We sell drone frames from a catalogue to schools' film clubs and small video crews, who fit their own motors and electronics. We need a bare frame for a 5-inch camera quadcopter.

1. Volume is 200 frames a year.
2. It takes four 22xx or 23xx motors (four M3 screws on a 16 mm circle) with 5.1-inch propellers. Each motor pulls up to 16 N.
3. It takes a DJI O3 or O4 Pro camera: 20 mm wide, 24 mm high, up to 40 g, with M2 side screws 9 to 16 mm apart and a 200 mm cable. Normal tilt is 25 degrees, adjustable by hand at least from 10 to 30. The frame stays out of the 155-degree picture at 25 degrees, and motor vibration is kept from the camera.
4. It houses a flight stack up to 46 x 44 x 18 mm (30.5 or 20 mm square, M3) with its USB-C port reachable, and a video transmitter up to 33.5 mm square (25.5 or 20 mm square, M2).
5. It also holds a 10 mm capacitor, an 11 x 18 x 3 mm receiver, a 9 mm buzzer and two antennas with 11 to 12 mm heads. The antennas stand at right angles and give way in a crash.
6. A 0.25 kg battery on a 20 mm strap stays put in a 10 g pull-out.
7. It survives a nose-first landing: 125 N on the lower nose, backward and 30 degrees up.
8. A broken arm can be changed in the field without unbolting the boards.
9. Without propellers it fits a 270 x 270 x 95 mm case. The bare frame weighs under 230 g.
10. It can lie in a parked car at 60 °C.

We are a small sheet-routing and printing workshop. We hold no carbon fibre sheet, and our printers don't run flexible filament.

The designer's answer:

**What the loads ask**

Three cases size the frame. Each motor lifts its arm with 16 N. The battery presses on its deck with 0.25 kg x 9.81 x 10 = 25 N. A nose landing puts 125 N on the lowest point of the nose. The camera matters as much: it must sit ahead of everything else and be shielded from the motors.

**Where the rotors go**

A 5.1-inch propeller sweeps 129.5 mm. I put the rotors 184 mm apart across and 138 mm fore and aft, on a 230 mm diagonal. That leaves 8.5 mm between a front and a rear disc.

A square layout on the same diagonal gives every pair 163 mm, but it moves the front rotors inward and forward. In plan their discs would then just touch the upper nose screws. The wide layout keeps about 13 mm there. Longer arms would also clear, but they use up the case: the frame is already 242 mm across the skids.

**Two short decks instead of two long ones**

The arms are clamped between a bottom and a middle plate, both 2.5 mm thick. The bottom plate runs forward under the camera and the middle plate runs back to form the tail. Two full-length plates would add roughly 11 g of laminate.

The split also gives the nose 30 mm between decks, against 22 mm in the electronics bay. The receiver, the capacitor above it and a cross standoff above that need 28.5 mm, so they fit in the nose and wouldn't fit in the bay.

**Arms that come out alone**

A one-piece cross would be stiffer at the centre, but one broken arm would scrap it and bring the boards off with it. I use four equal arms, symmetric about their own axes, so one spare fits any corner. Two M3 screws from below hold each. The root is forked, with 6.4 mm free on each side of the axis. The stack screws' heads reach 5.9 mm, so the arm draws straight out past them. The roots bear on each other in front-to-rear pairs.

With carbon sheet ruled out, the plates and arms are phenolic laminate, which routes cleanly and doesn't conduct. The arm is 5.5 mm thick and about 12 mm wide where it leaves the clamp. At full thrust the bending stress just outside it is 6 x 16 N x 68.5 mm / (11.8 x 5.5²) = 18 MPa, against about 100 MPa. With a modulus of 7 GPa the motor rises about 1.7 mm. A 4 mm arm would bend 2.6 times as far.

**A camera cage on rubber**

Soft pads at the camera alone would let its tilt wander. I float the whole nose instead. Two 3 mm camera plates, tied by four 20 mm aluminium standoffs, form a cage. Each plate has two tabs down and one up, running through the decks in silicone liners. The liners are squeezed by about a fifth in thickness, and nothing hard bridges them. Two 30 mm standoffs beside the head tabs tie the decks together, so a knock can't spread them and free the tabs.

**Tilt and its lock**

A row of holes would give fixed steps. Here each side of the camera is screwed to a printed mount, whose 21 mm D-shaped hub turns in a window of the camera plate. The window's front flanks stop it at 5 and 35 degrees. An M2 screw in a curved slot, 15 mm from the axis, locks it.

At 0.08 N m the screw clamps with about 0.08 / (0.2 x 0.002) = 200 N. Two faces at a friction of 0.2 then hold 200 x 0.2 x 2 x 0.015 = 1.2 N m a side. A 40 g camera at 10 g, 10 mm off the axis, asks 0.04 N m.

**Taking a nose landing**

Two printed bumpers share the job. The nose bumper wraps the cage and is held by its four side screws. The lower bumper is screwed under the bottom plate's tip and runs forward as a keel. Its ledge sits 0.8 mm under the lower nose standoff, so it leaves the cage floating in flight and is backed by the standoff in a knock. With 125 N at mid-span the standoff sees 125 x 20 / 4 = 625 N mm. On its 5 mm waist with a 2.5 mm bore that is 54 MPa, against a yield of about 275 MPa.

**Printing, turning and pressing**

At 200 a year, injection moulds for eight different printed shapes make no sense. They are filament printed in PETG. PLA softens near 60 °C and would sag in the car; PETG softens only near 80 °C. Bores that grip a standoff have three crush ribs, because a plain printed bore varies too much.

The plates are routed, so every inside corner has a radius. The standoffs are turned from 6061-T6 bar, knurled and tapped. The liners, 1,200 a year, are pressed in a simple two-plate mould.

The antennas must give way, which PETG won't do. Their stalks are cut from 6 x 4 mm TPU tube, with 27 mm free to bend between the tail mount and the antenna cage. Screws, press nuts, heat-set inserts and M2 washers are bought, the screws with locking patches.

**Ways for wires and plugs**

Motor wires leave the bay through 7 x 5 mm openings in the side covers, which also have a 13.5 x 7.5 mm opening for the USB plug. The transmitter sits on the tail, its middle about 134 mm in a straight line behind the camera's back, so the 200 mm cable has slack. Antenna leads run through the tail mount and up the hollow stalks.

**Assembly and service**

Press nuts and liners go into the bottom plate first. The longer arm screws then stand up through it as pilots for the arms, middle plate and standoffs. The lower bumper follows. The nose cage is built aside and its feet are pressed into their liners. Side covers and tail mount slide down the standoffs, and the top plate shuts them in with eight low-head screws. Antenna parts and skids push on last. To change an arm, take off its motor and its two screws from below, then pull.

**Check against the brief**

- Volume of 200: only the liners need a mould; the printers' hours for 2,800 pieces a year are still to be worked out.
- Motors, propellers and 16 N: met, 8.5 mm between discs and 18 MPa in the arm, against about 100.
- Camera width, screws and cable: met, with 20.4 mm between the seats, slots for 9 to 16 mm, and 134 mm for the cable to span. A printed seat needs about 0.3 mm of play, so for its 24 mm height the mounts' seats are 24.3 mm; that fit is to be tested. Tilt: the stops allow 5 to 35 degrees, by hand once the two lock screws are eased; the lens's room over that swing, the clear picture and vibration are to be tested with a camera.
- USB port: met, if the port faces a side about 12 mm above the deck. Flight stack and transmitter: the holes suit. A full-size stack has only about 0.3 mm to the side covers near its top, and a full-size transmitter 0.4 mm at its ends. Prints can use that up: try the fit, and give the covers and tail mount more room if it binds.
- Capacitor and buzzer: met, in a 10 mm cradle and a 9.3 mm ribbed bore. Receiver: met. Its pocket is open at the rear for the wires, and with a plain floor it would slide out, so a tongue in the floor ends in a 1 mm tooth behind it. In the 3.4 mm pocket a 3 mm receiver can rise 0.4 mm, which leaves 0.6 mm of tooth to hold it, and the wires have 2.4 mm above the tooth. Going in, it bends the tongue down 0.6 mm, within the 0.8 mm under the holder. At a modulus of 2 GPa that asks 1.5 x 2,000 x 1.2 x 0.6 / 12.5² = 14 MPa, against some 20 MPa for PETG even across its layers. Antenna heads: 11 mm met, by ribs that close to 10.8 mm; a 12 mm head must crush the cage's ribs to go right in, to be tested. Antennas at right angles: met. Giving way in a crash: to be tested.
- Battery: met for the deck, at most about 36 MPa in the top plate at 25 N, against about 100; the strap is the builder's.
- Nose landing: the standoff holds, at 54 of 275 MPa. The stress in the camera plates and their tabs has yet to be calculated. I estimate 25 MPa in the nose bumper's chin, against 35 MPa for PETG along its layers; to be tested.
- Arm change: met, the notch clears the screw heads by 0.5 mm.
- Case: met, about 242 x 233 x 85 mm in 270 x 270 x 95. Mass: to be weighed; with solid prints it comes close to the limit.
- 60 °C: PETG keeps its shape; how well ribs and pressed seats still grip afterwards is to be tested.

**Weak spots**

The laminate is the main one. With about 45 g at its end, an arm at 9.3 N/mm rings near 72 Hz, which a rotor excites at 4,300 rpm. The flight controller's filters must cope, and this needs a flight test; if they can't, the arms must be thicker. I expect an arm to break at 80 to 120 N in a crash. Carbon sheet would cure most of both, and the outlines would suit it unchanged; I must ask the buyer whether carbon arms may be bought in. PETG skids and bumpers protect, but they cushion little. In plan the antenna heads overlap the rear propellers, well above them, so a stalk that is bent down in a crash can meet a blade. The tail mount needs a stop against that, which isn't in the model yet.

design.py (build123d, millimetres) builds the pieces and their assembly, and ends with product, the parts list, where each made piece names the folder of its shop programs. Its other words: bodies: what moves as one, the first standing still; joins: how the copies of a body hold; joints: a tree, each at 0 in the pose drawn; holds_by: the pair that keeps a setting, or hand, or load; stops: copies that meet at the end of a range; order: each copy with the way it comes from, and how far; show: about six seconds of the product at work; carries: the load of its use; yearly: how many are made in a year; spec: the ratings, loads, sizes and flows of such a product; tools: tool points with their payload. Part 1 of 2:

FILE: design.py
"""The frame kit of a 5 inch camera quadcopter. Nose toward -y, feet on z = 0."""
from math import acos, atan2, cos, degrees, hypot, pi, radians, sin, tan

from build123d import *


# ---- Materials
LAMINATE = "phenolic laminate"
FILAMENT = "PETG"
ALLOY = "aluminium 6061-T6"
BLUE = "#262f73 plastic"

# ---- Layout
MOTOR_X, MOTOR_Y = 92, 69
MOTOR_R = hypot(MOTOR_X, MOTOR_Y)
ARM_ANGLE = degrees(atan2(MOTOR_Y, MOTOR_X))
ARM_T, DECK_T, TOP_T, CAGE_T = 5.5, 2.5, 2, 3
BAY_H, CAMERA_W = 22, 20
BOTTOM_Z = 6  # over the floor
ARM_Z = BOTTOM_Z + DECK_T
MIDDLE_Z = ARM_Z + ARM_T
BAY_Z = MIDDLE_Z + DECK_T
TOP_Z = BAY_Z + BAY_H

# ---- Screws and hole patterns
M3, M3_CORE, M3_PITCH, M3_CLEAR, M2_CLEAR = 3, 2.5, 0.5, 3.2, 2.2
BUTTON_D, BUTTON_H, KEY_AF, KEY_DEEP = 5.7, 1.65, 2, 1.1  # head of ISO 7380 M3
WAFER_D, WAFER_H, TOP_SCREW_L = 6, 0.8, 8  # ultra-low head M3: the battery lies over it, and the 2 mm deck needs no countersink
M2, CAP_D, CAP_H, SMALL_KEY_AF = 2, 3.8, 2, 1.5  # head of ISO 4762 M2
MOTOR_PCD, MOTOR_RELIEF_D = 16, 6.8  # base of a 22xx or 23xx motor: four M3 on a 16 mm circle
STACK_SQUARES, STACK_WAY_D = (30.5, 20), 6  # flight stack to 46 x 44 x 18, M3; its screws go in from below
VTX_SQUARES, VTX_Y = (25.5, 20), 50.2  # video transmitter to 33.5 square, M2; a DJI O3 takes its 200 mm camera cable
SLIP, PUSH = 0.3, 0.2  # play of a printed piece: to slide, and to push on
RIBS, RIB_R = 3, 1  # crush ribs, by which a printed bore grips
FLOAT = 0.8  # room all round the soft-mounted camera cage

# ---- Arm: x runs out from the frame's centre; corners are (x, y, radius)
ROOT_TIP, ROOT_HALF, ROOT_END, ROOT_GAP = 11.5, 14, 36.2, 0.03  # a front and a rear root bear on each other
ROOT_SLOPE = tan(radians(ARM_ANGLE))
ROOT_HOLE_X, ROOT_HOLE_Y = 32, 10  # two holes abreast, so that an arm fits any corner either way up
NOTCH_HALF, NOTCH_END = 6.4, 25  # with its two screws out, an arm draws off past the heads of the stack screws
ROOT_SIDE = [(NOTCH_END, NOTCH_HALF, 3), (ROOT_TIP, NOTCH_HALF, 0.8), (ROOT_TIP, ROOT_TIP * ROOT_SLOPE - ROOT_GAP, 0.8),
             ((ROOT_HALF + ROOT_GAP) / ROOT_SLOPE, ROOT_HALF, 4), (ROOT_END, ROOT_HALF, 4)]
BEAM_SIDE = [(41, 6, 10), (93, 4.9, 40)]
PAD_START, PAD_HALF, PAD_END = 107, 10, 122.5
ARM_TIP, TIP_HALF = 139, 3
PAD_SIDE = [(PAD_START, PAD_HALF, 12), (PAD_END, PAD_HALF, 10), (ARM_TIP, TIP_HALF, 1.5)]
PAD_WINDOW = [(122, 0, 1.6), (126.6, 5.7, 1.6), (129.6, 3, 1.6)]

# ---- Decks: right halves, from the front to the rear
EAR_Y = 33
EAR_FRONT, EAR_TIP = (31.3, EAR_Y), (38.3, 23.7)
EAR = [(*EAR_FRONT, 1.5), (*EAR_TIP, 1.5), (32.7, 16.9, 2)]
NUT_LAND = [(36.1, 13.4, 4)]
CHIN_Y, CHIN_HALF, FORE_HALF, FORE_TAPER = -85, 13, 17, 5  # tip of the bottom plate
BROW_Y, TAIL_Y, TAIL_HALF = -65, 77, 17
BROW = [(3.6, -61.5, 2), (6, BROW_Y, 2), (FORE_HALF, BROW_Y, 3)]
FRONT_POST = (17, -54)  # ties the two decks together beside the camera cage
LOBE_HALF, LOBE_L = 20.6, 8
FRONT_LOBE = [(LOBE_HALF, FRONT_POST[1] - LOBE_L / 2, 5), (LOBE_HALF, FRONT_POST[1] + LOBE_L / 2, 5), (FORE_HALF, -44, 5)]
GUARD_NUT = (4.6, -79.5)  # holds the lower bumper
TAIL_POST = (12, 72)
MIDDLE_BIGHT = [(8, -23, 4), (14.5, -EAR_Y, 1.5)]
MIDDLE_TAIL = [(18, EAR_Y, 4), (18, 67, 6), (16, TAIL_Y, 3.5)]
TOP_HALF, TOP_WAIST = 23.6, 22  # over the arm standoffs, and over the side covers' panels
TOP_LOBES = [(TOP_HALF, 31, 4), (TOP_HALF, 22, 8), (TOP_WAIST, 16, 8)]
TOP_TAIL = [(17, 38, 8), (14.3, 45, 10), (14.3, 55, 6), (TAIL_HALF, 63, 4), (TAIL_HALF, TAIL_Y, 3.5)]
TOP_SLOT_X, TOP_SLOT_Y, TOP_SLOT_L, TOP_SLOT_W = 7.7, 43.5, 18, 3.2
STRAP_X, STRAP_L, STRAP_W = 12, 22, 3  # for a 20 mm battery strap
TOP_WINDOWS = [(0, 14, 30), (-36, 16, 22)]  # y, width, length
BOTTOM_WINDOWS = [(26, 12, 6)]
MIDDLE_WINDOW, WINDOW_R = (53, 11, 14), 2.5  # cools the video transmitter
VENT_X, VENT_Y, VENT_L, VENT_W = 3.5, 29, 20, 3.4
CENTRE_HOLE_D = 6
NUT_AF, NUT_H, NUT_SHANK_D, NUT_SHANK_L, NUT_HOLE_D = 5.5, 1.6, 4.3, 2, 4.2  # knurled M3 press nut

# ---- Standoffs and dress washers
POST_D, POST_WAIST_D, POST_END_L, POST_SHOULDER, POST_EDGE = 6, 5, 6.6, 0.5, 0.3
POST_THREAD = 7.5
POST_BORE, POST_GRIP = 6.3, 5.92  # a printed eye, and the circle inside its ribs
KNURL_STARTS, KNURL_LEAD, KNURL_DEEP, KNURL_TIP, KNURL_ANGLE = 16, 32, 0.15, 0.1, 155  # diamond knurl: V grooves of both hands
DRESS_D, DRESS_TOP_D, DRESS_H, DRESS_RIM, DRESS_SEAT_D, DRESS_FLOOR = 7.6, 6.3, 1.8, 0.3, 5.8, 0.7

# ---- Camera cage: places are (y, z)
LEAN = 25
NOSE_LOW, NOSE_PITCH = (-106, 16.5), 35
NOSE_HIGH = (NOSE_LOW[0] + NOSE_PITCH * sin(radians(LEAN)), NOSE_LOW[1] + NOSE_PITCH * cos(radians(LEAN)))
NOSE_R = 4
INNER_POST, UPPER_POST = (-65, 14.6), (-38, 34)
CAGE_OUT = CAMERA_W / 2 + CAGE_T
TAB_L, FOOT_TABS, HEAD_TAB, TAB_ROOT_R, TAB_TIP_R = 8, (-73, -43), -56, 1, 0.6  # soft mount: each tab runs right through its deck in a liner
LINER_WALL, LINER_BITE, LINER_GRIP, LINER_EDGE = 1, 0.15, 0.05, 0.3  # the sleeve is squeezed by a fifth: by its tab, and by its slot
LINER_L, LINER_T, LINER_R, LINER_SQUEEZE = 15, 1.5, 1.3, 0.3  # the flange is squeezed by a fifth between cage and deck
LINER_W, SLEEVE_L = (size + 2 * (LINER_WALL - LINER_BITE) for size in (CAGE_T, TAB_L))
TAB_SLOT_W, TAB_SLOT_L = LINER_W - 2 * LINER_GRIP, SLEEVE_L - 2 * LINER_GRIP
CAGE_FOOT, CAGE_HEAD = ARM_Z + LINER_T - LINER_SQUEEZE, TOP_Z - LINER_T + LINER_SQUEEZE
CAGE_THROAT = [(-101, NOSE_LOW[1] - NOSE_R, 6), (-95, CAGE_FOOT, 6)]
CAGE_BACK = [(-34, CAGE_FOOT, 2), (-34, CAGE_HEAD, 2.5)]
CAGE_NAPE = [(BROW_Y - 1, CAGE_HEAD, 1.3), (BROW_Y - 1, 43, 4), (-80, NOSE_HIGH[1] + NOSE_R, 6)]
TILT_UP, TILT_DEEP = 18.5, 8  # up the nose from its lower standoff, and behind it: an O3's glass lies flush with the bumper's face
TILT_AT = (NOSE_LOW[0] + TILT_UP * sin(radians(LEAN)) + TILT_DEEP * cos(radians(LEAN)), NOSE_LOW[1] + TILT_UP * cos(radians(LEAN)) - TILT_DEEP * sin(radians(LEAN)))
TILT, TILT_LEAST, TILT_MOST = 25, 5, 35
HUB_D, HUB_H, HUB_FLAT, HUB_CORNER = 21, 2.8, 3, 1.5  # the insert that takes the camera's screws; its flat front stops the tilt at both ends
LOCK_R, LUG_R = 15, 3.5  # tilt lock: an M2 screw in a curved slot
CHEEK_R, CHEEK_T, CHEEK_FRONT = 15.5, 2, 2
CAMERA_H, CAMERA_BACK, CAMERA_HOLES = 24, 7.5, (9, 16)  # DJI O3 and O4 Pro cameras, M2 side screws
INSERT_D, INSERT_L = 3, 3  # heat-set insert M2 x 3
LOCK_WASHER_D, LOCK_WASHER_T = 5, 0.3  # ISO 7089 M2

# ---- Nose bumper: y runs up its face from the lower standoff, z out of its face
BUMPER_WALL, BUMPER_SKIN, BUMPER_GAP, BUMPER_EDGE = 1.8, 1.5, 0.2, 0.7
BUMPER_HALF = CAGE_OUT + BUMPER_WALL
BUMPER_FOOT, BUMPER_DEEP, CHIN_DEEP = -5, 8, 4
BUMPER_LEAD = 0.6  # lead-in for the camera plates
SADDLE_IN, SADDLES = 8, [(BUMPER_FOOT, -1.2), (NOSE_PITCH - 4.4, NOSE_PITCH + 3.8)]  # from, to: they keep the standoffs in line with the screws
SCALLOP_L, SCALLOP_W, SCALLOP_R = 21, 10, 3  # way to the camera's screws
HORN_Y, HORN_H, HORN_HALF, BROW_CUT_Y = -79, 6, 11.5, -90  # the hollowed top, in the frame's y
BUMPER_CHIN = [(0, -9.4, 0), (8.4, -8.6, 1), (9.8, BUMPER_FOOT, 0)]
SILL = -3  # between the saddles the chin keeps its full depth up to the window
BUMPER_WINDOW = [(7.1, SILL, 0.6), (10.1, 0.5, 0.6), (10.1, 28.8, 0.6), (5.8, 32.5, 1), (4.6, 34.8, 0.6)]

# ---- Lower bumper
KEEL_HALF, KEEL_SOLE_HALF = 5.2, 3.4
KEEL_TOE, KEEL_BILGE, KEEL_TOP = (-111.3, 7.2), 10.4, 18.8
KEEL_FRONT, KEEL_LIP = -108.8, NOSE_LOW[1] - POST_D / 2 - FLOAT  # a knock from below brings this ledge up against the lower nose standoff
KEEL_SPINE = 14.5  # bridges the aerial's seat, and stays under the camera's swing
KEEL_BACK = [(-88, KEEL_SPINE, 0.6), (-98, KEEL_SPINE, 1), (-100.5, KEEL_TOP, 0.6)]
GUARD_HALF, GUARD_WALL, GUARD_LAP, GUARD_LAND = 15, 1.8, 4, 4  # cups the bottom plate's tip, and is screwed under it
AERIAL_AT, AERIAL_D = (-95, 7.2), 3.4  # seat of the receiver's aerial, open below; the aerial passes under the camera plates

# ---- Capacitor and receiver holder
HOLDER_SOLE, HOLDER_TOP, HOLDER_HALF, HOLDER_REAR = ARM_Z + FLOAT, 20, 7, -37  # it hangs in the cage, clear of the deck
BOSS_HALF, BOSS_FRONT, BOSS_REAR = 7.2, -70, -61
CAPACITOR_D, CAPACITOR_Z = 10, 21.3  # 10 mm can
RECEIVER_W, RECEIVER_H, RECEIVER_L, HOLDER_FLOOR = 11.6, 3.4, 20, 1.2  # for an 11 x 18 x 3 receiver; floor and roof are alike
TIE_W, TIE_H, TIE_Y, TIE_BAY = 3, 1.6, -49, 7.4  # tunnel for a 2.5 mm cable tie, between the receiver's roof and the can
FURROW_W, FURROW_DEEP = 1, 0.6
CATCH_HALF, CATCH_L, TOOTH_L, TOOTH_H = 2, 14, 1.5, 1  # a tongue in the floor, with a tooth behind the receiver; the wires pass over it
STOP_L, STOP_H = 4, 4  # side stops keep it midway between the camera plates
PEG_AT, PEG_D, PEG_L = (HOLDER_REAR - 1.4, 14), 3, 2  # a peg in each plate keeps it from turning on its standoff

# ---- Side cover: z from the middle plate
COVER_X, COVER_WALL = 27.5, 1.5
COVER_KNEE = (24.7, 18.5)  # the panel leans in from the hood, and turns under the top plate only above the stack
HOOD_H, HOOD_BEVEL, HOOD_BACK, HOOD_LIFT = 8.4, 3, 17, 1.2
HOOD_SIDE = [EAR_FRONT, (EAR_TIP[0] - 0.5, EAR_TIP[1]), (33, HOOD_BACK)]
WIRE_W, WIRE_H, WIRE_R = 7, 5, 2  # way out for three motor wires
HOOD_IN, EYE_D = 13.6, 9.2
USB_W, USB_H, USB_Z = 13.5, 7.5, 12  # way for a USB-C plug to the flight controller, and for cooling air
TOWER_HALF, TOWER_BEVEL = 4.4, (1.5, 2.6)  # round each standoff; its outer corner is bevelled, more at the top

# ---- Skid: in the arm's frame, z from the floor
SKID_START, SKID_WALL, SKID_PLAY, SKID_EDGE = 105.5, 1.7, 0.1, 0.5
SKID_CATCH, SKID_CATCH_L = 0.45, 1.8  # the sleeve's ends close behind the pad
SKID_FREE, SKID_FREE_R = 9.5, 1.5
SKID_HEAD_D = 6.1  # the motor screws' heads bear on the arm itself, and key the skid by these holes
SKID_FLOOR, CAP_START, CAP_TOP = 7, 129.6, 15.4
RIM_TOP = MIDDLE_Z - 0.1
FORK_ROOT, FORK_CREST = (134, CAP_TOP), (141, 21.9)
SKID_PLAN = [(SKID_START, PAD_HALF + SKID_WALL, 0), (130.5, PAD_HALF + SKID_WALL, 6), (134, 9.2, 5), (141, 7.5, 14), (149.5, 2.8, 0)]
SKID_SIDE = [(SKID_START - 1, SKID_FLOOR, 0), (135, SKID_FLOOR, 2), (143.6, 0, 1.5), (148, 0, 1.2), (148.9, 2.8, 1), (143.7, 11.3, 0.8), (147.6, 20.4, 1),
             (146.8, FORK_CREST[1], 1), (*FORK_CREST, 3), (*FORK_ROOT, 1.5), (CAP_START, CAP_TOP, 3), (PAD_END + 2, RIM_TOP, 6), (SKID_START - 1, RIM_TOP, 0)]
SKID_HOLE_X, SKID_HOLE_D, GROOVE_L, GROOVE_W, GROOVE_DEEP = 132.3, 2.4, 8, 2.2, 1

# ---- Tail mount and antenna cages
VEE_AT, VEE_HALF, VEE_LEAN = (84.5, 38.3), 45, 33
SOCKET_ROOT_D, SOCKET_D, SOCKET_L = 11, 8.6, 21
CROTCH_D, CROTCH_R = 9.2, 10
STALK_D, STALK_WALL = 6, 1  # the stalk must bend aside in a crash: it is a length of 6 x 4 TPU tube, since TPU can't be printed here
STALK_SEAT_D, STALK_LEAD, PLUG_L, LEAD_D = 5.7, 0.3, 14, 3.2  # the tube is pressed into socket and head
COLLAR_D, COLLAR_L, COLLAR_TOP_D = 9.2, 2, 7.6
HEAD_D, HEAD_START, HEAD_END, HEAD_NECK_D, HEAD_TIP_D, HEAD_BEVEL = 15.8, 29, 48, 8, 14.2, 1.6
STALK_END, HEAD_FLOOR = 34, 35.2
HEAD_ROOM_D, HEAD_GRIP_D = 12.4, 10.8  # open to its full width; tapered ribs wedge an antenna head of 11 to 12 mm
HEAD_SLOTS, HEAD_SLOT_W, HEAD_SLOT_L, HEAD_SLOT_Z, HEAD_CLOCK = 3, 3.8, 10, 40.6, 10
TAIL_BODY_HALF, TAIL_NECK = 9, 41.3
TAIL_FRONT, TAIL_REAR = 68, 90.5
PLUG_ROOM_W, PLUG_ROOM_Y = 13, 75  # behind the video transmitter: its plugs, and the leads of antennas and buzzer
LEAD_ROOM_W, LEAD_ROOM_H, LEAD_ROOM_Z, LEAD_BEND_R = 8, 8.4, 31.1, 3.6
BUZZER_D, BUZZER_GRIP, BUZZER_DEEP, BUZZER_Z = 9.3, 8.8, 5.5, 23.5  # 9 mm buzzer, held by crush ribs

ON_FOOT = (Align.CENTER, Align.CENTER, Align.MIN)


def turned(x, y, angle):
    a = radians(angle)
    return x * cos(a) - y * sin(a), x * sin(a) + y * cos(a)


def both_sides(half):
    """A right half, and its mirror image across the y axis."""
    return half + [(-x, *rest) for x, *rest in reversed(half) if x]


def both_flanks(half):
    """An upper half, and its mirror image across the x axis."""
    return [(x, -y, *rest) for x, y, *rest in half if y] + half[::-1]


def four_ways(x, y):
    return [(x, -y), (-x, -y), (x, y), (-x, y)]


def square(side, y=0):
    return [(a, y + b) for a, b in four_ways(side / 2, side / 2)]


def outline(corners, plane=Plane.XY):
    """A sketch through corners (x, y, radius)."""
    with BuildSketch(plane) as sketch:
        Polygon(*[corner[:2] for corner in corners], align=None)
        for x, y, radius in corners:
            if radius:
                fillet(sketch.vertices().sort_by_distance((x, y, 0))[0], radius)
    return sketch.sketch


def ribbed_bore(d, grip, plane):
    """A sketch of a printed bore, with crush ribs that reach in to the grip's diameter."""
    with BuildSketch(plane) as sketch:
        Circle(d / 2)
        with PolarLocations(grip / 2 + RIB_R, RIBS, 90):
            Circle(RIB_R, mode=Mode.SUBTRACT)
    return sketch.sketch


ARM_POSTS = four_ways(*turned(ROOT_HOLE_X, ROOT_HOLE_Y, ARM_ANGLE))
ARM_NUTS = four_ways(*turned(ROOT_HOLE_X, -ROOT_HOLE_Y, ARM_ANGLE))
TAIL_POSTS, FRONT_POSTS, GUARD_NUTS = (both_sides([spot]) for spot in (TAIL_POST, FRONT_POST, GUARD_NUT))
ROOT_HOLES = [(ROOT_HOLE_X, ROOT_HOLE_Y), (ROOT_HOLE_X, -ROOT_HOLE_Y)]
MOTOR_HOLES = [(MOTOR_R + x, y) for x, y in four_ways(*turned(MOTOR_PCD / 2, 0, 45))]
STACK_HOLES = [spot for side in STACK_SQUARES for spot in square(side)]
VTX_HOLES = [spot for side in VTX_SQUARES for spot in square(side, VTX_Y)]
CROSS_POSTS = [NOSE_LOW, NOSE_HIGH, INNER_POST]
LINER_X = CAMERA_W / 2 + CAGE_T / 2
FOOT_LINERS = [(x, y) for y in FOOT_TABS for x in (LINER_X, -LINER_X)]
HEAD_LINERS = [(LINER_X, HEAD_TAB), (-LINER_X, HEAD_TAB)]
EARS = both_flanks(EAR + NUT_LAND)
CHIN = [(CHIN_HALF, CHIN_Y, 1.5), (FORE_HALF, CHIN_Y + FORE_TAPER, 3)]
VEE = [Plane((0, *VEE_AT), x_dir=(0, cos(radians(VEE_LEAN)), -sin(radians(VEE_LEAN))),
             z_dir=(side * sin(radians(VEE_HALF)), cos(radians(VEE_HALF)) * sin(radians(VEE_LEAN)), cos(radians(VEE_HALF)) * cos(radians(VEE_LEAN)))) for side in (1, -1)]


# ---- Routed plates

def make_arm():
    with BuildPart() as arm:
        extrude(outline(both_flanks(ROOT_SIDE + BEAM_SIDE + PAD_SIDE)), ARM_T)
        extrude(outline(both_flanks(PAD_WINDOW)), ARM_T, mode=Mode.SUBTRACT)
        with Locations((MOTOR_R, 0)):
            Hole(MOTOR_RELIEF_D / 2)
        with Locations(*MOTOR_HOLES, *ROOT_HOLES):
            Hole(M3_CLEAR / 2)
    return arm.part


def make_bottom_plate():
    side = CHIN + [(FORE_HALF, BROW_Y, 5)] + FRONT_LOBE + [(FORE_HALF, -EAR_Y, 4)] + EARS
    with BuildPart() as plate:
        extrude(outline(both_sides(side)), DECK_T)
        with BuildSketch():
            for y, width, length in BOTTOM_WINDOWS:
                with Locations((0, y)):
                    RectangleRounded(width, length, WINDOW_R)
            with Locations(*FOOT_LINERS):
                RectangleRounded(TAB_SLOT_W, TAB_SLOT_L, LINER_R)
        extrude(amount=DECK_T, mode=Mode.SUBTRACT)
        with Locations(*STACK_HOLES):
            Hole(STACK_WAY_D / 2)
        with Locations(*ARM_POSTS, *ARM_NUTS, *FRONT_POSTS):
            Hole(M3_CLEAR / 2)
        with Locations(*GUARD_NUTS):
            Hole(NUT_HOLE_D / 2)
    return plate.part


def make_middle_plate():
    with BuildPart() as plate:
        extrude(outline(both_sides(MIDDLE_BIGHT + EARS + MIDDLE_TAIL)), DECK_T)
        with BuildSketch():
            with Locations((VENT_X, VENT_Y), (-VENT_X, VENT_Y)):
                SlotOverall(VENT_L, VENT_W, rotation=90)
            with Locations((0, MIDDLE_WINDOW[0])):
                RectangleRounded(*MIDDLE_WINDOW[1:], WINDOW_R)
        extrude(amount=DECK_T, mode=Mode.SUBTRACT)
        Hole(CENTRE_HOLE_D / 2)
        with Locations(*ARM_POSTS, *TAIL_POSTS, *STACK_HOLES):
            Hole(M3_CLEAR / 2)
        with Locations(*ARM_NUTS):
            Hole(NUT_HOLE_D / 2)
        with Locations(*VTX_HOLES):
            Hole(M2_CLEAR / 2)
    return plate.part


def make_top_plate():
    side = BROW + FRONT_LOBE + [(FORE_HALF, -TOP_TAIL[0][1], 5)] + both_flanks(TOP_LOBES) + TOP_TAIL
    with BuildPart() as plate:
        extrude(outline(both_sides(side)), TOP_T)
        with BuildSketch():
            with Locations((TOP_SLOT_X, TOP_SLOT_Y), (-TOP_SLOT_X, TOP_SLOT_Y)):
                SlotOverall(TOP_SLOT_L, TOP_SLOT_W, rotation=90)
            with Locations((STRAP_X, 0), (-STRAP_X, 0)):
                SlotOverall(STRAP_L, STRAP_W, rotation=90)
            for y, width, length in TOP_WINDOWS:
                with Locations((0, y)):
                    RectangleRounded(width, length, WINDOW_R)
            with Locations(*HEAD_LINERS):
                RectangleRounded(TAB_SLOT_W, TAB_SLOT_L, LINER_R)
        extrude(amount=TOP_T, mode=Mode.SUBTRACT)
        with Locations(*ARM_POSTS, *TAIL_POSTS, *FRONT_POSTS):
            Hole(M3_CLEAR / 2)
    return plate.part


def make_camera_plate():
    """Lies flat: x is the frame's y, and y is the frame's z."""
    def tab(start, end, root, tip):
        return [(start, root, TAB_ROOT_R), (start, tip, TAB_TIP_R), (end, tip, TAB_TIP_R), (end, root, TAB_ROOT_R)]

    half_turn = tan(radians(45 - LEAN / 2))
    nose = [(NOSE_HIGH[0] - NOSE_R * half_turn, NOSE_HIGH[1] + NOSE_R, NOSE_R), (NOSE_LOW[0] - NOSE_R / half_turn, NOSE_LOW[1] - NOSE_R, NOSE_R)]
    feet = [corner for y in FOOT_TABS for corner in tab(y - TAB_L / 2, y + TAB_L / 2, CAGE_FOOT, BOTTOM_Z)]
    head = tab(HEAD_TAB + TAB_L / 2, HEAD_TAB - TAB_L / 2, CAGE_HEAD, TOP_Z + TOP_T)
    swing = (TILT_MOST - TILT_LEAST) / 2
    with BuildSketch() as window:  # for the mount's hub; the flanks of its front are the stops
        Circle((HUB_D + SLIP) / 2)
        ahead = [(-HUB_FLAT / cos(radians(swing)), 0), turned(-HUB_FLAT, HUB_D, swing), (-HUB_D, 0), turned(-HUB_FLAT, -HUB_D, -swing)]
        Polygon(*[turned(x, y, -TILT_LEAST - swing) for x, y in ahead], align=None, mode=Mode.SUBTRACT)
        fillet(window.vertices().filter_by(lambda v: v.X < 0 and hypot(v.X, v.Y) > HUB_D / 2), HUB_CORNER - SLIP)
    with BuildPart() as plate:
        extrude(outline(nose + CAGE_THROAT + feet + CAGE_BACK + head + CAGE_NAPE), CAGE_T)
        with BuildSketch():
            with BuildLine(mode=Mode.PRIVATE):
                lock_way = CenterArc(TILT_AT, LOCK_R, -TILT_MOST, TILT_MOST - TILT_LEAST)
            SlotArc(lock_way, M2_CLEAR)
            with Locations(TILT_AT):
                add(window.sketch)
        extrude(amount=CAGE_T, mode=Mode.SUBTRACT)
        with Locations(*CROSS_POSTS, UPPER_POST, PEG_AT):
            Hole(M3_CLEAR / 2)
    return plate.part


# ---- Soft pieces

def make_liner():
    """z = 0 lies on the deck: the flange is above it, the sleeve in its slot."""
    width, length = LINER_W - 2 * LINER_WALL, SLEEVE_L - 2 * LINER_WALL
    with BuildPart() as liner:
        with BuildSketch():
            RectangleRounded(LINER_W, SLEEVE_L, LINER_R)
        extrude(amount=-TOP_T)
        chamfer(liner.edges().group_by(Axis.Z)[0], LINER_EDGE)
        with BuildSketch():
            RectangleRounded(LINER_W, LINER_L, LINER_R)
        extrude(amount=LINER_T)
        for z, flare, root in ((-TOP_T, 0, 0), (LINER_T - TAB_ROOT_R, 0, 0), (LINER_T, LINER_EDGE, TAB_ROOT_R)):  # the mouth flares, to lead the tab in
            with BuildSketch(Plane.XY.offset(z)):
                RectangleRounded(width + 2 * flare, length + 2 * root, LINER_EDGE)
        loft(ruled=True, mode=Mode.SUBTRACT)
    return liner.part


def make_antenna_stalk():
    with BuildPart() as stalk:
        Cylinder(STALK_D / 2, PLUG_L + STALK_END, align=ON_FOOT)
        Hole(STALK_D / 2 - STALK_WALL)
    return stalk.part


# ---- Turned pieces

def standoff(length):
    """Knurled at both ends, with a smooth waist, tapped M3 from each end."""
    crest, root, waist, row = POST_D / 2, POST_D / 2 - KNURL_DEEP, POST_WAIST_D / 2, KNURL_LEAD / KNURL_STARTS / 2
    half = [(M3_CORE / 2, length / 2), (M3_CORE / 2, POST_THREAD), (M3 / 2, POST_THREAD), (M3 / 2, 0), (crest - POST_EDGE, 0), (root, POST_EDGE - KNURL_DEEP),
            (root, POST_END_L - POST_SHOULDER + KNURL_DEEP), (waist, POST_END_L), (waist, length / 2)]
    with BuildPart(mode=Mode.PRIVATE) as diamond:
        for r in (root - 0.08, crest - 0.02):
            along = row - KNURL_TIP / 2 - max(r - root, 0) * tan(radians(KNURL_ANGLE / 2))
            across = along * 2 * pi * root / KNURL_LEAD
            with BuildSketch(Plane.YZ.offset(r)):
                Polygon((across, 0), (0, along), (-across, 0), (0, -along))
        loft(ruled=True)
    with BuildPart() as post:
        with BuildSketch(Plane.XZ.rotated((0, 0, 90 / KNURL_STARTS))):
            Polygon(*half, align=None)
        revolve(axis=Axis.Z)
        with Locations(*[Location((0, 0, k * row), (0, 0, 180 / KNURL_STARTS * k)) for k in range(int(POST_END_L / row) + 1)]), PolarLocations(0, KNURL_STARTS):
            add(diamond.part)
        with BuildSketch(Plane.XZ.rotated((0, 0, 90 / KNURL_STARTS))):
            Polygon((crest - POST_EDGE - row, -row), (crest + row, -row), (crest + row, POST_EDGE + row), align=None)
            Polygon((waist, POST_END_L), (crest + row, POST_END_L - POST_SHOULDER - row), (crest + row, POST_END_L + row), (waist, POST_END_L + row), align=None)
        revolve(axis=Axis.Z, mode=Mode.SUBTRACT)
        mirror(about=Plane.XY.offset(length / 2))
    return post.part


def make_cross_standoff():
    return standoff(CAMERA_W)


def make_deck_standoff():
    return standoff(BAY_H)


def make_front_standoff():
    return standoff(TOP_Z - ARM_Z)


def make_dress_washer():
    with BuildPart() as washer:
        with BuildSketch(Plane.XZ):
            Polygon((0, 0), (DRESS_D / 2, 0), (DRESS_D / 2, DRESS_RIM), (DRESS_TOP_D / 2, DRESS_H), (0, DRESS_H), align=None)
        revolve(axis=Axis.Z)
        with Locations((0, 0, DRESS_H)):
            CounterBoreHole(M3_CLEAR / 2, DRESS_SEAT_D / 2, DRESS_H - DRESS_FLOOR)
    return washer.part


# ---- Printed pieces

def make_skid():
    wall = PAD_HALF + SKID_PLAY
    sleeve = [(SKID_START, PAD_HALF - SKID_CATCH, 0), (SKID_START + SKID_CATCH_L, wall, 0), (PAD_END, wall, 10)]
    pocket = sleeve + [(ARM_TIP + SKID_PLAY, TIP_HALF + SKID_PLAY, 0)]
    opening = sleeve + [(CAP_START, wall - (CAP_START - PAD_END) * (PAD_HALF - TIP_HALF) / (ARM_TIP + SKID_PLAY - PAD_END), 0)]
    root, crest = (Vector(x, 0, z) for x, z in (FORK_ROOT, FORK_CREST))
    ramp = Plane((root + crest) / 2, x_dir=crest - root, z_dir=(crest - root).cross(Vector(0, 1, 0)))
    with BuildPart() as skid:
        extrude(outline(SKID_SIDE, Plane.XZ), 2 * PAD_HALF, both=True)
        extrude(outline(both_flanks(SKID_PLAN)), 2 * FORK_CREST[1], both=True, mode=Mode.INTERSECT)
        flanks = [face for face in skid.faces() if abs(face.normal_at().Y) > 0.5]
        chamfer([e for e in skid.edges() if sum(e in face.edges() for face in flanks) == 1 and e.center().X > SKID_START + 0.1], SKID_EDGE)
        extrude(outline(both_flanks(pocket), Plane.XY.offset(ARM_Z)), ARM_T + PUSH, mode=Mode.SUBTRACT)
        extrude(outline(both_flanks(opening), Plane.XY.offset(ARM_Z)), FORK_CREST[1], mode=Mode.SUBTRACT)
        extrude(outline(both_flanks(PAD_WINDOW)), ARM_Z, mode=Mode.SUBTRACT)
        with BuildSketch():
            with Locations((SKID_START, 0)):
                RectangleRounded(2 * SKID_FREE, 2 * wall, SKID_FREE_R)
        extrude(amount=ARM_Z, mode=Mode.SUBTRACT)
        with Locations((MOTOR_R, 0)):
            Hole(MOTOR_RELIEF_D / 2)
        with Locations(*[(x, y) for x, y in MOTOR_HOLES if x > MOTOR_R]):
            Hole(SKID_HEAD_D / 2)
        with Locations((SKID_HOLE_X, 0, CAP_TOP)):
            Hole(SKID_HOLE_D / 2, ARM_T / 2)
        with BuildSketch(ramp):
            SlotOverall(GROOVE_L, GROOVE_W)
        extrude(amount=GROOVE_DEEP, both=True, mode=Mode.SUBTRACT)
    return skid.part


def make_nose_bumper():
    s, c = sin(radians(LEAN)), cos(radians(LEAN))
    level = Plane((0, 0, 0), x_dir=(1, 0, 0), z_dir=(0, c, s))  # level in the frame, through the lower standoff
    lining, inside = NOSE_R + BUMPER_GAP, CAGE_OUT + PUSH / 2
    face, ceiling = lining + BUMPER_SKIN, NOSE_PITCH * c + lining
    roof, horn = ceiling + BUMPER_SKIN, HORN_Y - NOSE_LOW[0]

    def at_height(up, out):
        return (up - out * s) / c, out

    horn_tip = (horn * s + roof * c, roof * s - horn * c)
    low = 2 * BUMPER_FOOT
    side = [(low, face, 0), (*at_height(roof, face), 2), (*horn_tip, 1), (horn_tip[0] - HORN_H * c, horn_tip[1] - HORN_H * s, 3),
            (NOSE_PITCH - BUMPER_DEEP, -BUMPER_DEEP, 6), (low, -BUMPER_DEEP, 0)]
    room = [(low, face - CHIN_DEEP, 0), (BUMPER_FOOT, face - CHIN_DEEP, 0), (BUMPER_FOOT, lining, 0), (*at_height(ceiling, lining), 2),
            (*at_height(ceiling, -NOSE_PITCH), 0), (low, -NOSE_PITCH, 0)]
    front = BUMPER_CHIN + [(BUMPER_HALF + 1, BUMPER_FOOT, 0), (BUMPER_HALF + 1, 2 * NOSE_PITCH, 0)]
    with BuildPart() as bumper:
        extrude(outline(side, Plane.YZ), BUMPER_HALF, both=True)
        rims = bumper.edges().filter_by(lambda e: abs(e.center().X) > CAGE_OUT)
        chamfer(rims.filter_by(lambda e: e.center().Z > lining or e.center().dot(level.z_dir) > roof - 0.1), BUMPER_EDGE)
        extrude(outline(both_sides(front)), NOSE_PITCH, both=True, mode=Mode.INTERSECT)
        extrude(outline(room, Plane.YZ), inside, both=True, mode=Mode.SUBTRACT)
        cheeks = bumper.edges().filter_by(lambda e: abs(abs(e.center().X) - inside) < 0.01 and e.center().Z < 0.1 - BUMPER_DEEP)
        chamfer(cheeks.filter_by(lambda e: e.center().dot(level.z_dir) < ceiling - 0.1), BUMPER_LEAD)
        with BuildSketch(Plane.YZ.offset(SADDLE_IN), Plane.YZ.offset(PUSH - CAMERA_W / 2)):
            for start, end in SADDLES:
                with Locations((start, 0)):
                    Rectangle(end - start, lining, align=(Align.MIN, Align.MIN))
            with Locations((0, 0), (NOSE_PITCH, 0)):
                Circle((POST_D + PUSH) / 2, mode=Mode.SUBTRACT)
        extrude(amount=CAMERA_W / 2 - PUSH - SADDLE_IN)
        with Locations((0, BUMPER_FOOT, face)):
            Box(2 * SADDLE_IN, SILL - BUMPER_FOOT, CHIN_DEEP, align=(Align.CENTER, Align.MIN, Align.MAX))
        extrude(outline(both_sides(BUMPER_WINDOW), Plane.XY.offset(face)), -face, mode=Mode.SUBTRACT)
        with BuildSketch(level.offset(roof)):
            with Locations((0, horn)):
                Ellipse(HORN_HALF, HORN_Y - BROW_CUT_Y)
        extrude(amount=-2 * BUMPER_SKIN, mode=Mode.SUBTRACT)
        with BuildSketch(Plane.YZ):
            with Locations((0, 0), (NOSE_PITCH, 0)):
                Circle(M3_CLEAR / 2)
            with Locations((TILT_UP, -TILT_DEEP)):
                RectangleRounded(SCALLOP_L, SCALLOP_W, SCALLOP_R)
        extrude(amount=BUMPER_HALF, both=True, mode=Mode.SUBTRACT)
    return bumper.part


def make_lower_bumper():
    """Screwed under the bottom plate's tip; its keel stands clear of the camera cage, which backs it in a knock."""
    under, front, back, behind_post = BOTTOM_Z - GUARD_WALL, CHIN_Y - GUARD_LAP, CHIN_Y + GUARD_LAP, NOSE_LOW[0] + POST_D / 2 + FLOAT
    keel = [(KEEL_FRONT, KEEL_LIP, 0.4), (*KEEL_TOE, 0.6), (front, under, 0), (CHIN_Y, under, 0), (CHIN_Y, ARM_Z, 0), *KEEL_BACK,
            (behind_post, KEEL_TOP, 0.4), (behind_post, KEEL_LIP, 1)]
    section = [(KEEL_SOLE_HALF, under, 0), (KEEL_SOLE_HALF, KEEL_TOE[1], 0), (KEEL_HALF, KEEL_BILGE, 0), (KEEL_HALF, KEEL_TOP + 1, 0)]
    bar = [(GUARD_HALF, front, 2), (FORE_HALF + 1, back, 0), (GUARD_NUT[0] + GUARD_LAND, back, 1), (GUARD_NUT[0] + GUARD_LAND, GUARD_NUT[1] + GUARD_LAND, 3)]
    with BuildPart() as guard:
        extrude(outline(keel, Plane.YZ), KEEL_HALF, both=True)
        extrude(outline(both_sides(section), Plane.XZ), -KEEL_TOE[0], mode=Mode.INTERSECT)
        extrude(outline(both_sides(bar), Plane.XY.offset(under)), ARM_Z - under)
        extrude(outline(both_sides(CHIN + [(FORE_HALF, 0, 0)]), Plane.XY.offset(BOTTOM_Z)), DECK_T, mode=Mode.SUBTRACT)
        with BuildSketch(Plane.YZ):
            with Locations(AERIAL_AT):
                Circle(AERIAL_D / 2)
                Rectangle(0.8 * AERIAL_D, AERIAL_D, align=(Align.CENTER, Align.MAX))
        extrude(amount=KEEL_HALF, both=True, mode=Mode.SUBTRACT)
        with Locations(*GUARD_NUTS):
            Hole(M3_CLEAR / 2)
    return guard.part


def make_camera_mount():
    """x points back from the tilt axis; z = 0 lies on the inner face of the camera plate."""
    tangent = degrees(acos((CHEEK_R - LUG_R) / LOCK_R))
    with BuildPart() as mount:
        with BuildSketch():
            Circle(CHEEK_R)
            Polygon(*both_flanks([turned(CHEEK_R, 0, tangent), (LOCK_R + turned(LUG_R, 0, tangent)[0], turned(LUG_R, 0, tangent)[1])]), align=None)
            with Locations((CHEEK_FRONT, 0)):
                Rectangle(2 * CHEEK_R, 2 * CHEEK_R, align=(Align.MAX, Align.CENTER), mode=Mode.SUBTRACT)
        extrude(amount=-CHEEK_T)
        with Locations((LOCK_R, 0)):
            Cylinder(LUG_R, INSERT_L, align=(Align.CENTER, Align.CENTER, Align.MAX))
        with BuildSketch() as hub:
            Circle(HUB_D / 2)
            with Locations((-HUB_FLAT, 0)):
                Rectangle(HUB_D, HUB_D, align=(Align.MAX, Align.CENTER), mode=Mode.SUBTRACT)
            fillet(hub.vertices().group_by(Axis.X)[0], HUB_CORNER)
        extrude(amount=HUB_H)
        chamfer(mount.edges().group_by(Axis.Z)[-1], SLIP)
        with BuildSketch(Plane.XY.offset(PUSH)):  # seat of the camera
            with Locations((CAMERA_BACK, 0)):
                RectangleRounded(3 * CHEEK_R, CAMERA_H + SLIP, 1, align=(Align.MAX, Align.CENTER))
        extrude(amount=-CHEEK_T - PUSH, mode=Mode.SUBTRACT)
        with BuildSketch():
            with GridLocations(0, sum(CAMERA_HOLES) / 2, 1, 2):
                SlotCenterToCenter((CAMERA_HOLES[1] - CAMERA_HOLES[0]) / 2, M2_CLEAR, rotation=90)
        extrude(amount=HUB_H, mode=Mode.SUBTRACT)
        with Locations((LOCK_R, 0)):
            Hole(INSERT_D / 2)
    return mount.part


def make_holder():
    boss = [(BOSS_FRONT, HOLDER_SOLE, 2.5), (BOSS_REAR, HOLDER_SOLE, 0), (BOSS_REAR, HOLDER_TOP, 0), (BOSS_FRONT, HOLDER_TOP, 0.8)]
    rear, pocket = Plane.XZ.offset(-HOLDER_REAR), HOLDER_SOLE + HOLDER_FLOOR
    tunnel = pocket + RECEIVER_H + HOLDER_FLOOR
    with BuildPart() as holder:
        with Locations(Plane((0, *PEG_AT), z_dir=(1, 0, 0))):
            Cylinder(PEG_D / 2, CAMERA_W + 2 * PEG_L)
        chamfer(holder.edges().filter_by(GeomType.CIRCLE), SLIP)
        split(bisect_by=rear)
        with Locations((0, HOLDER_REAR, PEG_AT[1])):
            Box(CAMERA_W - PUSH, STOP_L, STOP_H, align=(Align.CENTER, Align.MAX, Align.CENTER))
        with BuildSketch(rear):
            with Locations((0, HOLDER_SOLE)):
                Rectangle(2 * HOLDER_HALF, HOLDER_TOP - HOLDER_SOLE, align=(Align.CENTER, Align.MIN))
        extrude(amount=HOLDER_REAR - BOSS_REAR)
        with BuildSketch(rear):
            with Locations((0, CAPACITOR_Z)):
                Circle(CAPACITOR_D / 2)
        extrude(amount=HOLDER_REAR - BOSS_REAR, mode=Mode.SUBTRACT)
        extrude(outline(boss, Plane.YZ), BOSS_HALF, both=True)
        with BuildSketch(rear):
            with Locations((0, pocket)):
                Rectangle(RECEIVER_W, RECEIVER_H, align=(Align.CENTER, Align.MIN))
        extrude(amount=RECEIVER_L, mode=Mode.SUBTRACT)
        with Locations(*[(side * (CATCH_HALF + FURROW_W / 2), HOLDER_REAR, pocket) for side in (1, -1)]):  # two slits free the tongue
            Box(FURROW_W, CATCH_L, 3 * HOLDER_FLOOR, align=(Align.CENTER, Align.MAX, Align.CENTER), mode=Mode.SUBTRACT)
        tooth = [(HOLDER_REAR, pocket, 0), (HOLDER_REAR - TOOTH_L, pocket, 0), (HOLDER_REAR - TOOTH_L, pocket + TOOTH_H, 0)]
        extrude(outline(tooth, Plane.YZ), CATCH_HALF, both=True)
        extrude(ribbed_bore(POST_BORE, POST_GRIP, Plane.YZ.shift_origin((0, *INNER_POST))), BOSS_HALF, both=True, mode=Mode.SUBTRACT)
        with BuildSketch(Plane.YZ):
            with Locations((TIE_Y, tunnel)):
                Rectangle(TIE_W, TIE_H, align=(Align.CENTER, Align.MIN))
        extrude(amount=BOSS_HALF, both=True, mode=Mode.SUBTRACT)
        with Locations((0, TIE_Y, tunnel)):  # under the can the tunnel lies open
            Box(TIE_BAY, TIE_W, CAPACITOR_D, align=ON_FOOT, mode=Mode.SUBTRACT)
        with Locations((0, BOSS_FRONT, HOLDER_TOP)):
            Box(FURROW_W, 2 * FURROW_DEEP, 2 * (HOLDER_TOP - HOLDER_SOLE), mode=Mode.SUBTRACT)
        with BuildSketch(Plane.YZ):
            with Locations((BOSS_FRONT + TIE_W, HOLDER_TOP + TIE_W - FURROW_DEEP)):
                Circle(TIE_W)
        extrude(amount=RECEIVER_W / 2, both=True, mode=Mode.SUBTRACT)
        with Locations((0, HOLDER_REAR, CAPACITOR_Z - CAPACITOR_D / 2)):
            Box(FURROW_W, HOLDER_REAR - BOSS_REAR, FURROW_DEEP, align=(Align.CENTER, Align.MAX, Align.CENTER), mode=Mode.SUBTRACT)
    return holder.part


def make_side_cover():
    """The right one; turned half round it is the left. One end is built, and mirrored."""
    post = ARM_POSTS[2]
    inside, roof, near, far = COVER_X - COVER_WALL, HOOD_H - COVER_WALL, post[1] - TOWER_HALF, post[1] + TOWER_HALF
    panel = [(COVER_X, 0, 0), (COVER_X, HOOD_H, 0), (*COVER_KNEE, 0), (TOP_WAIST, BAY_H, 0), (TOP_WAIST - COVER_WALL, BAY_H, 0),
             (COVER_KNEE[0] - COVER_WALL, COVER_KNEE[1], 0), (inside, HOOD_H, 0), (inside, 0, 0)]
    start, end = Vector(*HOOD_SIDE[0]), Vector(*HOOD_SIDE[1])
    facet = Plane((start + end) / 2, x_dir=start - end, z_dir=(start - end).cross(Vector(0, 0, 1)))
    with BuildPart(mode=Mode.PRIVATE) as hollow:
        with BuildSketch():
            Polygon((0, EAR_Y), *HOOD_SIDE, (0, HOOD_BACK), align=None)
            offset(amount=-COVER_WALL, kind=Kind.INTERSECTION)
        extrude(amount=roof)
        chamfer(hollow.edges().group_by(Axis.Z)[-1], HOOD_BEVEL - 0.6 * COVER_WALL)
    with BuildPart() as cover:
        with BuildSketch():
            Polygon((HOOD_IN, EAR_Y), *HOOD_SIDE, (HOOD_IN, HOOD_BACK), align=None)
        extrude(amount=HOOD_H)
        chamfer(cover.edges().group_by(Axis.Z)[-1].sort_by(Axis.X)[1:], HOOD_BEVEL)
        with BuildSketch():  # room for the stack
            with Locations((inside, post[1])):
                Rectangle(COVER_X, COVER_X, align=(Align.MAX, Align.MAX))
        extrude(amount=HOOD_H, mode=Mode.SUBTRACT)
        extrude(outline(panel, Plane.XZ), near, dir=(0, 1, 0))
        for z, x, bevel in ((HOOD_H - HOOD_BEVEL, COVER_X, TOWER_BEVEL[0]), (HOOD_H, COVER_X, TOWER_BEVEL[0]), (BAY_H, TOP_HALF, TOWER_BEVEL[1])):
            with BuildSketch(Plane.XY.offset(z)):
                Polygon((post[0] - TOWER_HALF, near), (x, near), (x, far - bevel), (x - bevel, far), (post[0] - TOWER_HALF, far), align=None)
        loft(ruled=True)
        add(hollow.part, mode=Mode.SUBTRACT)
        with Locations(post):
            Cylinder(EYE_D / 2, HOOD_H, align=ON_FOOT)
        extrude(ribbed_bore(POST_BORE, POST_GRIP, Plane((*post, 0))), BAY_H, mode=Mode.SUBTRACT)
        with BuildSketch(facet):
            RectangleRounded(WIRE_W, 2 * WIRE_H, WIRE_R)
        extrude(amount=COVER_WALL + 0.5, both=True, mode=Mode.SUBTRACT)
        with Locations((HOOD_SIDE[2][0] - 1, facet.origin.Y, 0)):  # the hood's outer leg hangs clear of the plate
            Box(COVER_X, COVER_X, HOOD_LIFT, align=(Align.MIN, Align.MAX, Align.MIN), mode=Mode.SUBTRACT)
        with BuildSketch(Plane.YZ):
            with Locations((0, USB_Z)):
                RectangleRounded(USB_W, USB_H, WIRE_R)
        extrude(amount=COVER_X, mode=Mode.SUBTRACT)
        mirror(about=Plane.XZ)
    return cover.part


def make_tail_mount():
    """Its eyes fill the bay's height, and grip both knurls of the rear standoffs."""
    shelf, neck = TOP_Z, TAIL_Y + SLIP
    side = [(TAIL_FRONT, BAY_Z, 0), (TAIL_REAR, BAY_Z, 0), (TAIL_REAR, shelf, 3), (VEE_AT[0], TAIL_NECK, 2), (neck, TAIL_NECK, 1.2), (neck, shelf, 0), (TAIL_FRONT, shelf, 0)]
    plan = [(TAIL_BODY_HALF, TAIL_FRONT, 2), (TAIL_BODY_HALF, VEE_AT[0], 6), (BUZZER_D / 2 + 2, TAIL_REAR, 2)]
    right, left = (plane.z_dir for plane in VEE)
    bend = Axis(VEE[0].origin + (right + left).normalized() * CROTCH_R / sin(radians(VEE_HALF)), left.cross(right))
    seat, floor, mouth = STALK_SEAT_D / 2, SOCKET_L - PLUG_L, SOCKET_L + COLLAR_L
    collar = [(0, SOCKET_L, 0), (COLLAR_D / 2, SOCKET_L, 0), (COLLAR_D / 2, SOCKET_L + COLLAR_L / 2, 0), (COLLAR_TOP_D / 2, mouth, 0), (0, mouth, 0)]
    socket = [(0, 0, 0), (LEAD_D / 2, 0, 0), (LEAD_D / 2, floor - 1.5, 0), (seat, floor, 0), (seat, mouth - 2 * STALK_LEAD, 0), (seat + STALK_LEAD, mouth, 0), (0, mouth, 0)]
    back = Plane((0, TAIL_REAR, BUZZER_Z), x_dir=(1, 0, 0), z_dir=(0, 1, 0))
    with BuildPart() as mount:
        extrude(outline(side, Plane.YZ), TAIL_BODY_HALF, both=True)
        extrude(outline(both_sides(plan)), TAIL_NECK + 1, mode=Mode.INTERSECT)
        with Locations(*VEE):
            Cone(SOCKET_ROOT_D / 2, SOCKET_D / 2, SOCKET_L, align=ON_FOOT)
        with BuildSketch(VEE[0].offset(CROTCH_R / tan(radians(VEE_HALF)))):
            Circle(CROTCH_D / 2)
        revolve(axis=bend, revolution_arc=180 - 2 * VEE_HALF)
        with BuildSketch(Plane.XY.offset(BAY_Z)):
            with Locations((0, TAIL_POST[1])):
                SlotCenterToCenter(2 * TAIL_POST[0], EYE_D)
        extrude(amount=BAY_H)
        for post in TAIL_POSTS:
            extrude(ribbed_bore(POST_BORE, POST_GRIP, Plane((*post, BAY_Z))), BAY_H, mode=Mode.SUBTRACT)
        with BuildSketch(Plane.XY.offset(BAY_Z)):
            with Locations((0, PLUG_ROOM_Y)):
                RectangleRounded(PLUG_ROOM_W, PLUG_ROOM_W, WIRE_R, align=(Align.CENTER, Align.MAX))
        extrude(amount=BAY_H, mode=Mode.SUBTRACT)
        with BuildSketch(Plane.XZ.offset(-VEE_AT[0] - 1)):
            with Locations((0, LEAD_ROOM_Z)):
                RectangleRounded(LEAD_ROOM_W, LEAD_ROOM_H, 1.5, align=(Align.CENTER, Align.MIN))
        extrude(amount=TAIL_REAR, mode=Mode.SUBTRACT)
        with Locations((0, *VEE_AT)):
            Sphere(LEAD_BEND_R, mode=Mode.SUBTRACT)  # both leads turn up into their sockets here
        for plane in VEE:
            lengthwise, axis = Plane(plane.origin, x_dir=plane.x_dir, z_dir=-plane.y_dir), Axis(plane.origin, plane.z_dir)
            revolve(outline(collar, lengthwise), axis)
            revolve(outline(socket, lengthwise), axis, mode=Mode.SUBTRACT)
        extrude(ribbed_bore(BUZZER_D, BUZZER_GRIP, back), -BUZZER_DEEP, mode=Mode.SUBTRACT)
        with Locations(back):
            Hole(LEAD_D / 2)
    return mount.part

def make_antenna_cage():
    """The head on the stalk's end; z is measured from the socket's collar."""
    seat, lead, neck, head, room = STALK_SEAT_D / 2, STALK_D / 2 - STALK_WALL, HEAD_NECK_D / 2, HEAD_D / 2, HEAD_ROOM_D / 2
    outside = [(neck, HEAD_START, 0), (head, HEAD_START + head - neck, 3), (head, HEAD_END - HEAD_BEVEL, 2.5), (HEAD_TIP_D / 2, HEAD_END, 0)]
    inside = [(room, HEAD_END, 0), (room, HEAD_FLOOR, 0), (lead, HEAD_FLOOR, 0), (lead, STALK_END + seat - lead, 0), (seat, STALK_END, 0),
              (seat, HEAD_START + 2 * STALK_LEAD, 0), (seat + STALK_LEAD, HEAD_START, 0)]
    with BuildPart() as cage:
        revolve(outline(outside + inside, Plane.XZ), Axis.Z)
        with Locations((0, 0, HEAD_FLOOR)), PolarLocations(HEAD_GRIP_D / 2 + RIB_R, HEAD_SLOTS, 180 / HEAD_SLOTS):
            Cone(RIB_R, RIB_R / 3, HEAD_END - HEAD_FLOOR - HEAD_BEVEL, align=ON_FOOT)
        with BuildSketch(*[Plane.YZ.rotated((0, 0, 360 * k / HEAD_SLOTS)) for k in range(HEAD_SLOTS)]):
            with Locations((0, HEAD_SLOT_Z)):
                SlotOverall(HEAD_SLOT_L, HEAD_SLOT_W, rotation=90)
        extrude(amount=HEAD_D, mode=Mode.SUBTRACT)
    return cage.part


# ---- Bought pieces

def make_button_screw(length):
    """ISO 7380 M3."""
    rim, crown = (BUTTON_D / 2, 0.25), (0.6 * KEY_AF, BUTTON_H)
    with BuildPart() as screw:
        with BuildSketch(Plane.XZ):
            with BuildLine():
                Polyline(crown, (0, BUTTON_H), (0, -length), (M3 / 2 - 0.35, -length), (M3 / 2, 0.35 - length), (M3 / 2, 0), (BUTTON_D / 2, 0), rim)
                RadiusArc(rim, crown, -M3)
            make_face()
        revolve(axis=Axis.Z)
        with BuildSketch(Plane.XY.offset(BUTTON_H)):
            RegularPolygon(KEY_AF / 2, 6, major_radius=False)
        extrude(amount=-KEY_DEEP, mode=Mode.SUBTRACT)
    return screw.part


def make_socket_screw(d, length, head_d, head_h):
    """With a cylindrical head: ISO 4762 M2, or the ultra-low M3."""
    with BuildPart() as screw:
        Cylinder(d / 2, length, align=(Align.CENTER, Align.CENTER, Align.MAX))
        Cylinder(head_d / 2, head_h, align=ON_FOOT)
        chamfer(screw.edges().group_by(Axis.Z)[0] + screw.edges().group_by(Axis.Z)[-1], 0.2)
        with BuildSketch(Plane.XY.offset(head_h)):
            RegularPolygon(SMALL_KEY_AF / 2, 6, major_radius=False)
        extrude(amount=-KEY_DEEP, mode=Mode.SUBTRACT)
    return screw.part


def make_press_nut():
    with BuildPart() as nut:
        with BuildSketch():
            RegularPolygon(NUT_AF / 2, 6, major_radius=False)
        extrude(amount=NUT_H)
        Cylinder(NUT_SHANK_D / 2, NUT_SHANK_L, align=(Align.CENTER, Align.CENTER, Align.MAX))
        chamfer(nut.edges().sort_by(Axis.Z)[0], 0.2)
        Hole(M3 / 2)
    return nut.part


def make_insert():
    with BuildPart() as insert:
        Cylinder(INSERT_D / 2, INSERT_L, align=(Align.CENTER, Align.CENTER, Align.MAX))
        Hole(M2 / 2)
    return insert.part


def make_lock_washer():
    with BuildPart() as washer:
        Cylinder(LOCK_WASHER_D / 2, LOCK_WASHER_T, align=ON_FOOT)
        Hole(M2_CLEAR / 2)
    return washer.part


# ---- Places

SIDES = (1, -1)
CORNERS = (-ARM_ANGLE, 180 + ARM_ANGLE, ARM_ANGLE, 180 - ARM_ANGLE)
TILT_RANGE = (TILT_LEAST - TILT, TILT_MOST - TILT)
LOCK_AT = tuple(p + q for p, q in zip(TILT_AT, turned(LOCK_R, 0, -TILT)))


def outward(side, x, spot, back=(1, 0)):
    """On the cage's right (1) or left (-1) side, x from the middle, with z pointing outward."""
    return Plane((side * x, *spot), x_dir=(0, *back), z_dir=(side, 0, 0)).location


def from_below(spot, z):
    return Location((*spot, z), (180, 0, 0))


if __name__ == "__main__":
    arm, skid, camera_plate, liner, mount = make_arm(), make_skid(), make_camera_plate(), make_liner(), make_camera_mount()
    cross_post, deck_post, dress, cover, cage = make_cross_standoff(), make_deck_standoff(), make_dress_washer(), make_side_cover(), make_antenna_cage()
    front_post, stalk = make_front_standoff(), make_antenna_stalk()
    m3x6, m3x8, m3x12, m3x16 = map(make_button_screw, (6, 8, 12, 16))
    wafer, m2x6 = make_socket_screw(M3, TOP_SCREW_L, WAFER_D, WAFER_H), make_socket_screw(M2, 6, CAP_D, CAP_H)
    nut, insert, lock_washer = make_press_nut(), make_insert(), make_lock_washer()
    assembly = Compound(children=[
        Location((0, 0, BOTTOM_Z)) * make_bottom_plate(),  # Bottom plate-1
        *[Location((0, 0, ARM_Z), (0, 0, a)) * arm for a in CORNERS],  # Arm
        Location((0, 0, MIDDLE_Z)) * make_middle_plate(),  # Middle plate-1
        Location((0, 0, TOP_Z)) * make_top_plate(),  # Top plate-1
        *[Location((*p, BAY_Z)) * nut for p in ARM_NUTS],  # Press nut
        *[Location((*p, ARM_Z)) * nut for p in GUARD_NUTS],  # Press nut
        *[from_below(p, BOTTOM_Z) * m3x12 for p in ARM_NUTS],  # Arm screw
        *[from_below(p, BOTTOM_Z) * m3x16 for p in ARM_POSTS],  # Standoff screw
        *[Location((*p, BAY_Z)) * deck_post for p in ARM_POSTS + TAIL_POSTS],  # Deck standoff
        *[from_below(p, MIDDLE_Z) * m3x8 for p in TAIL_POSTS],  # Tail screw
        *[Location((*p, ARM_Z)) * front_post for p in FRONT_POSTS],  # Front standoff
        *[from_below(p, BOTTOM_Z) * m3x8 for p in FRONT_POSTS],  # Front screw
        *[Location((*p, TOP_Z + TOP_T)) * wafer for p in ARM_POSTS + TAIL_POSTS + FRONT_POSTS],  # Top screw
        *[Location((*p, ARM_Z)) * liner for p in FOOT_LINERS],  # Liner
        *[from_below(p, TOP_Z) * liner for p in HEAD_LINERS],  # Liner
        *[outward(1, x, (0, 0)) * camera_plate for x in (CAMERA_W / 2, -CAGE_OUT)],  # Camera plate
        *[outward(1, -CAMERA_W / 2, p) * cross_post for p in CROSS_POSTS],  # Cross standoff
        outward(1, -CAMERA_W / 2, UPPER_POST) * cross_post,  # Upper standoff-1
        *[outward(s, CAGE_OUT, p) * m3x8 for p in (INNER_POST, UPPER_POST) for s in SIDES],  # Cage screw
        *[outward(s, CAMERA_W / 2, TILT_AT, turned(1, 0, -TILT)) * mount for s in SIDES],  # Camera mount
        *[outward(s, CAMERA_W / 2, LOCK_AT) * insert for s in SIDES],  # Insert
        *[outward(s, CAGE_OUT, LOCK_AT) * lock_washer for s in SIDES],  # Lock washer
        *[outward(s, CAGE_OUT + LOCK_WASHER_T, LOCK_AT) * m2x6 for s in SIDES],  # Lock screw
        Location() * make_holder(),  # Capacitor holder-1
        Location() * make_lower_bumper(),  # Lower bumper-1
        *[from_below(p, BOTTOM_Z - GUARD_WALL) * m3x6 for p in GUARD_NUTS],  # Bumper screw
        Location((0, *NOSE_LOW), (90 - LEAN, 0, 0)) * make_nose_bumper(),  # Nose bumper-1
        *[outward(s, BUMPER_HALF, p) * dress for s in SIDES for p in (NOSE_LOW, NOSE_HIGH)],  # Dress washer
        *[outward(s, BUMPER_HALF + DRESS_FLOOR, p) * m3x12 for s in SIDES for p in (NOSE_LOW, NOSE_HIGH)],  # Nose screw
        *[Location((0, 0, BAY_Z), (0, 0, a)) * cover for a in (0, 180)],  # Side cover
        Location() * make_tail_mount(),  # Tail mount-1
        *[plane.location * Location((0, 0, SOCKET_L - PLUG_L)) * stalk for plane in VEE],  # Antenna stalk
        *[plane.location * Location((0, 0, SOCKET_L), (0, 0, -s * HEAD_CLOCK)) * cage for s, plane in zip(SIDES, VEE)],  # Antenna cage
        *[Location((0, 0, 0), (0, 0, a)) * skid for a in CORNERS],  # Skid
    ])


def copies(name, *numbers):
    return [f"{name}-{n}" for n in numbers]


def printed(folder):
    return {"folder": folder, "material": FILAMENT, "finish": BLUE}


def routed(folder):
    return {"folder": folder, "material": LAMINATE, "finish": "#2c2c2e plastic"}


def anodised(folder, finish="gold"):
    return {"folder": folder, "material": ALLOY, "finish": finish}


def screw(name):
    # Every screw is bought with a locking patch on its thread, which the name leaves out
    return {"bought": name, "finish": "blackened steel"}


BATTERY_KG, PULL_OUT_G, THRUST = 0.25, 10, 16  # a 6S pack, the hardest pull-out, and a 2207 motor's full thrust in newtons
KNOCK, KNOCK_ANGLE = 125, 30  # a nose-first landing: newtons on the lower nose standoff, backward and so many degrees up
ALL = (1, 2, 3, 4)
UP, DOWN, NOSE_WAY = [0, 0, 1], [0, 0, -1], [0, *turned(-1, 0, -LEAN)]
HANDS = ((1, "right", 1), (2, "left", -1))

product = {
    "name": "FPV quadcopter frame",
    "yearly": 200,
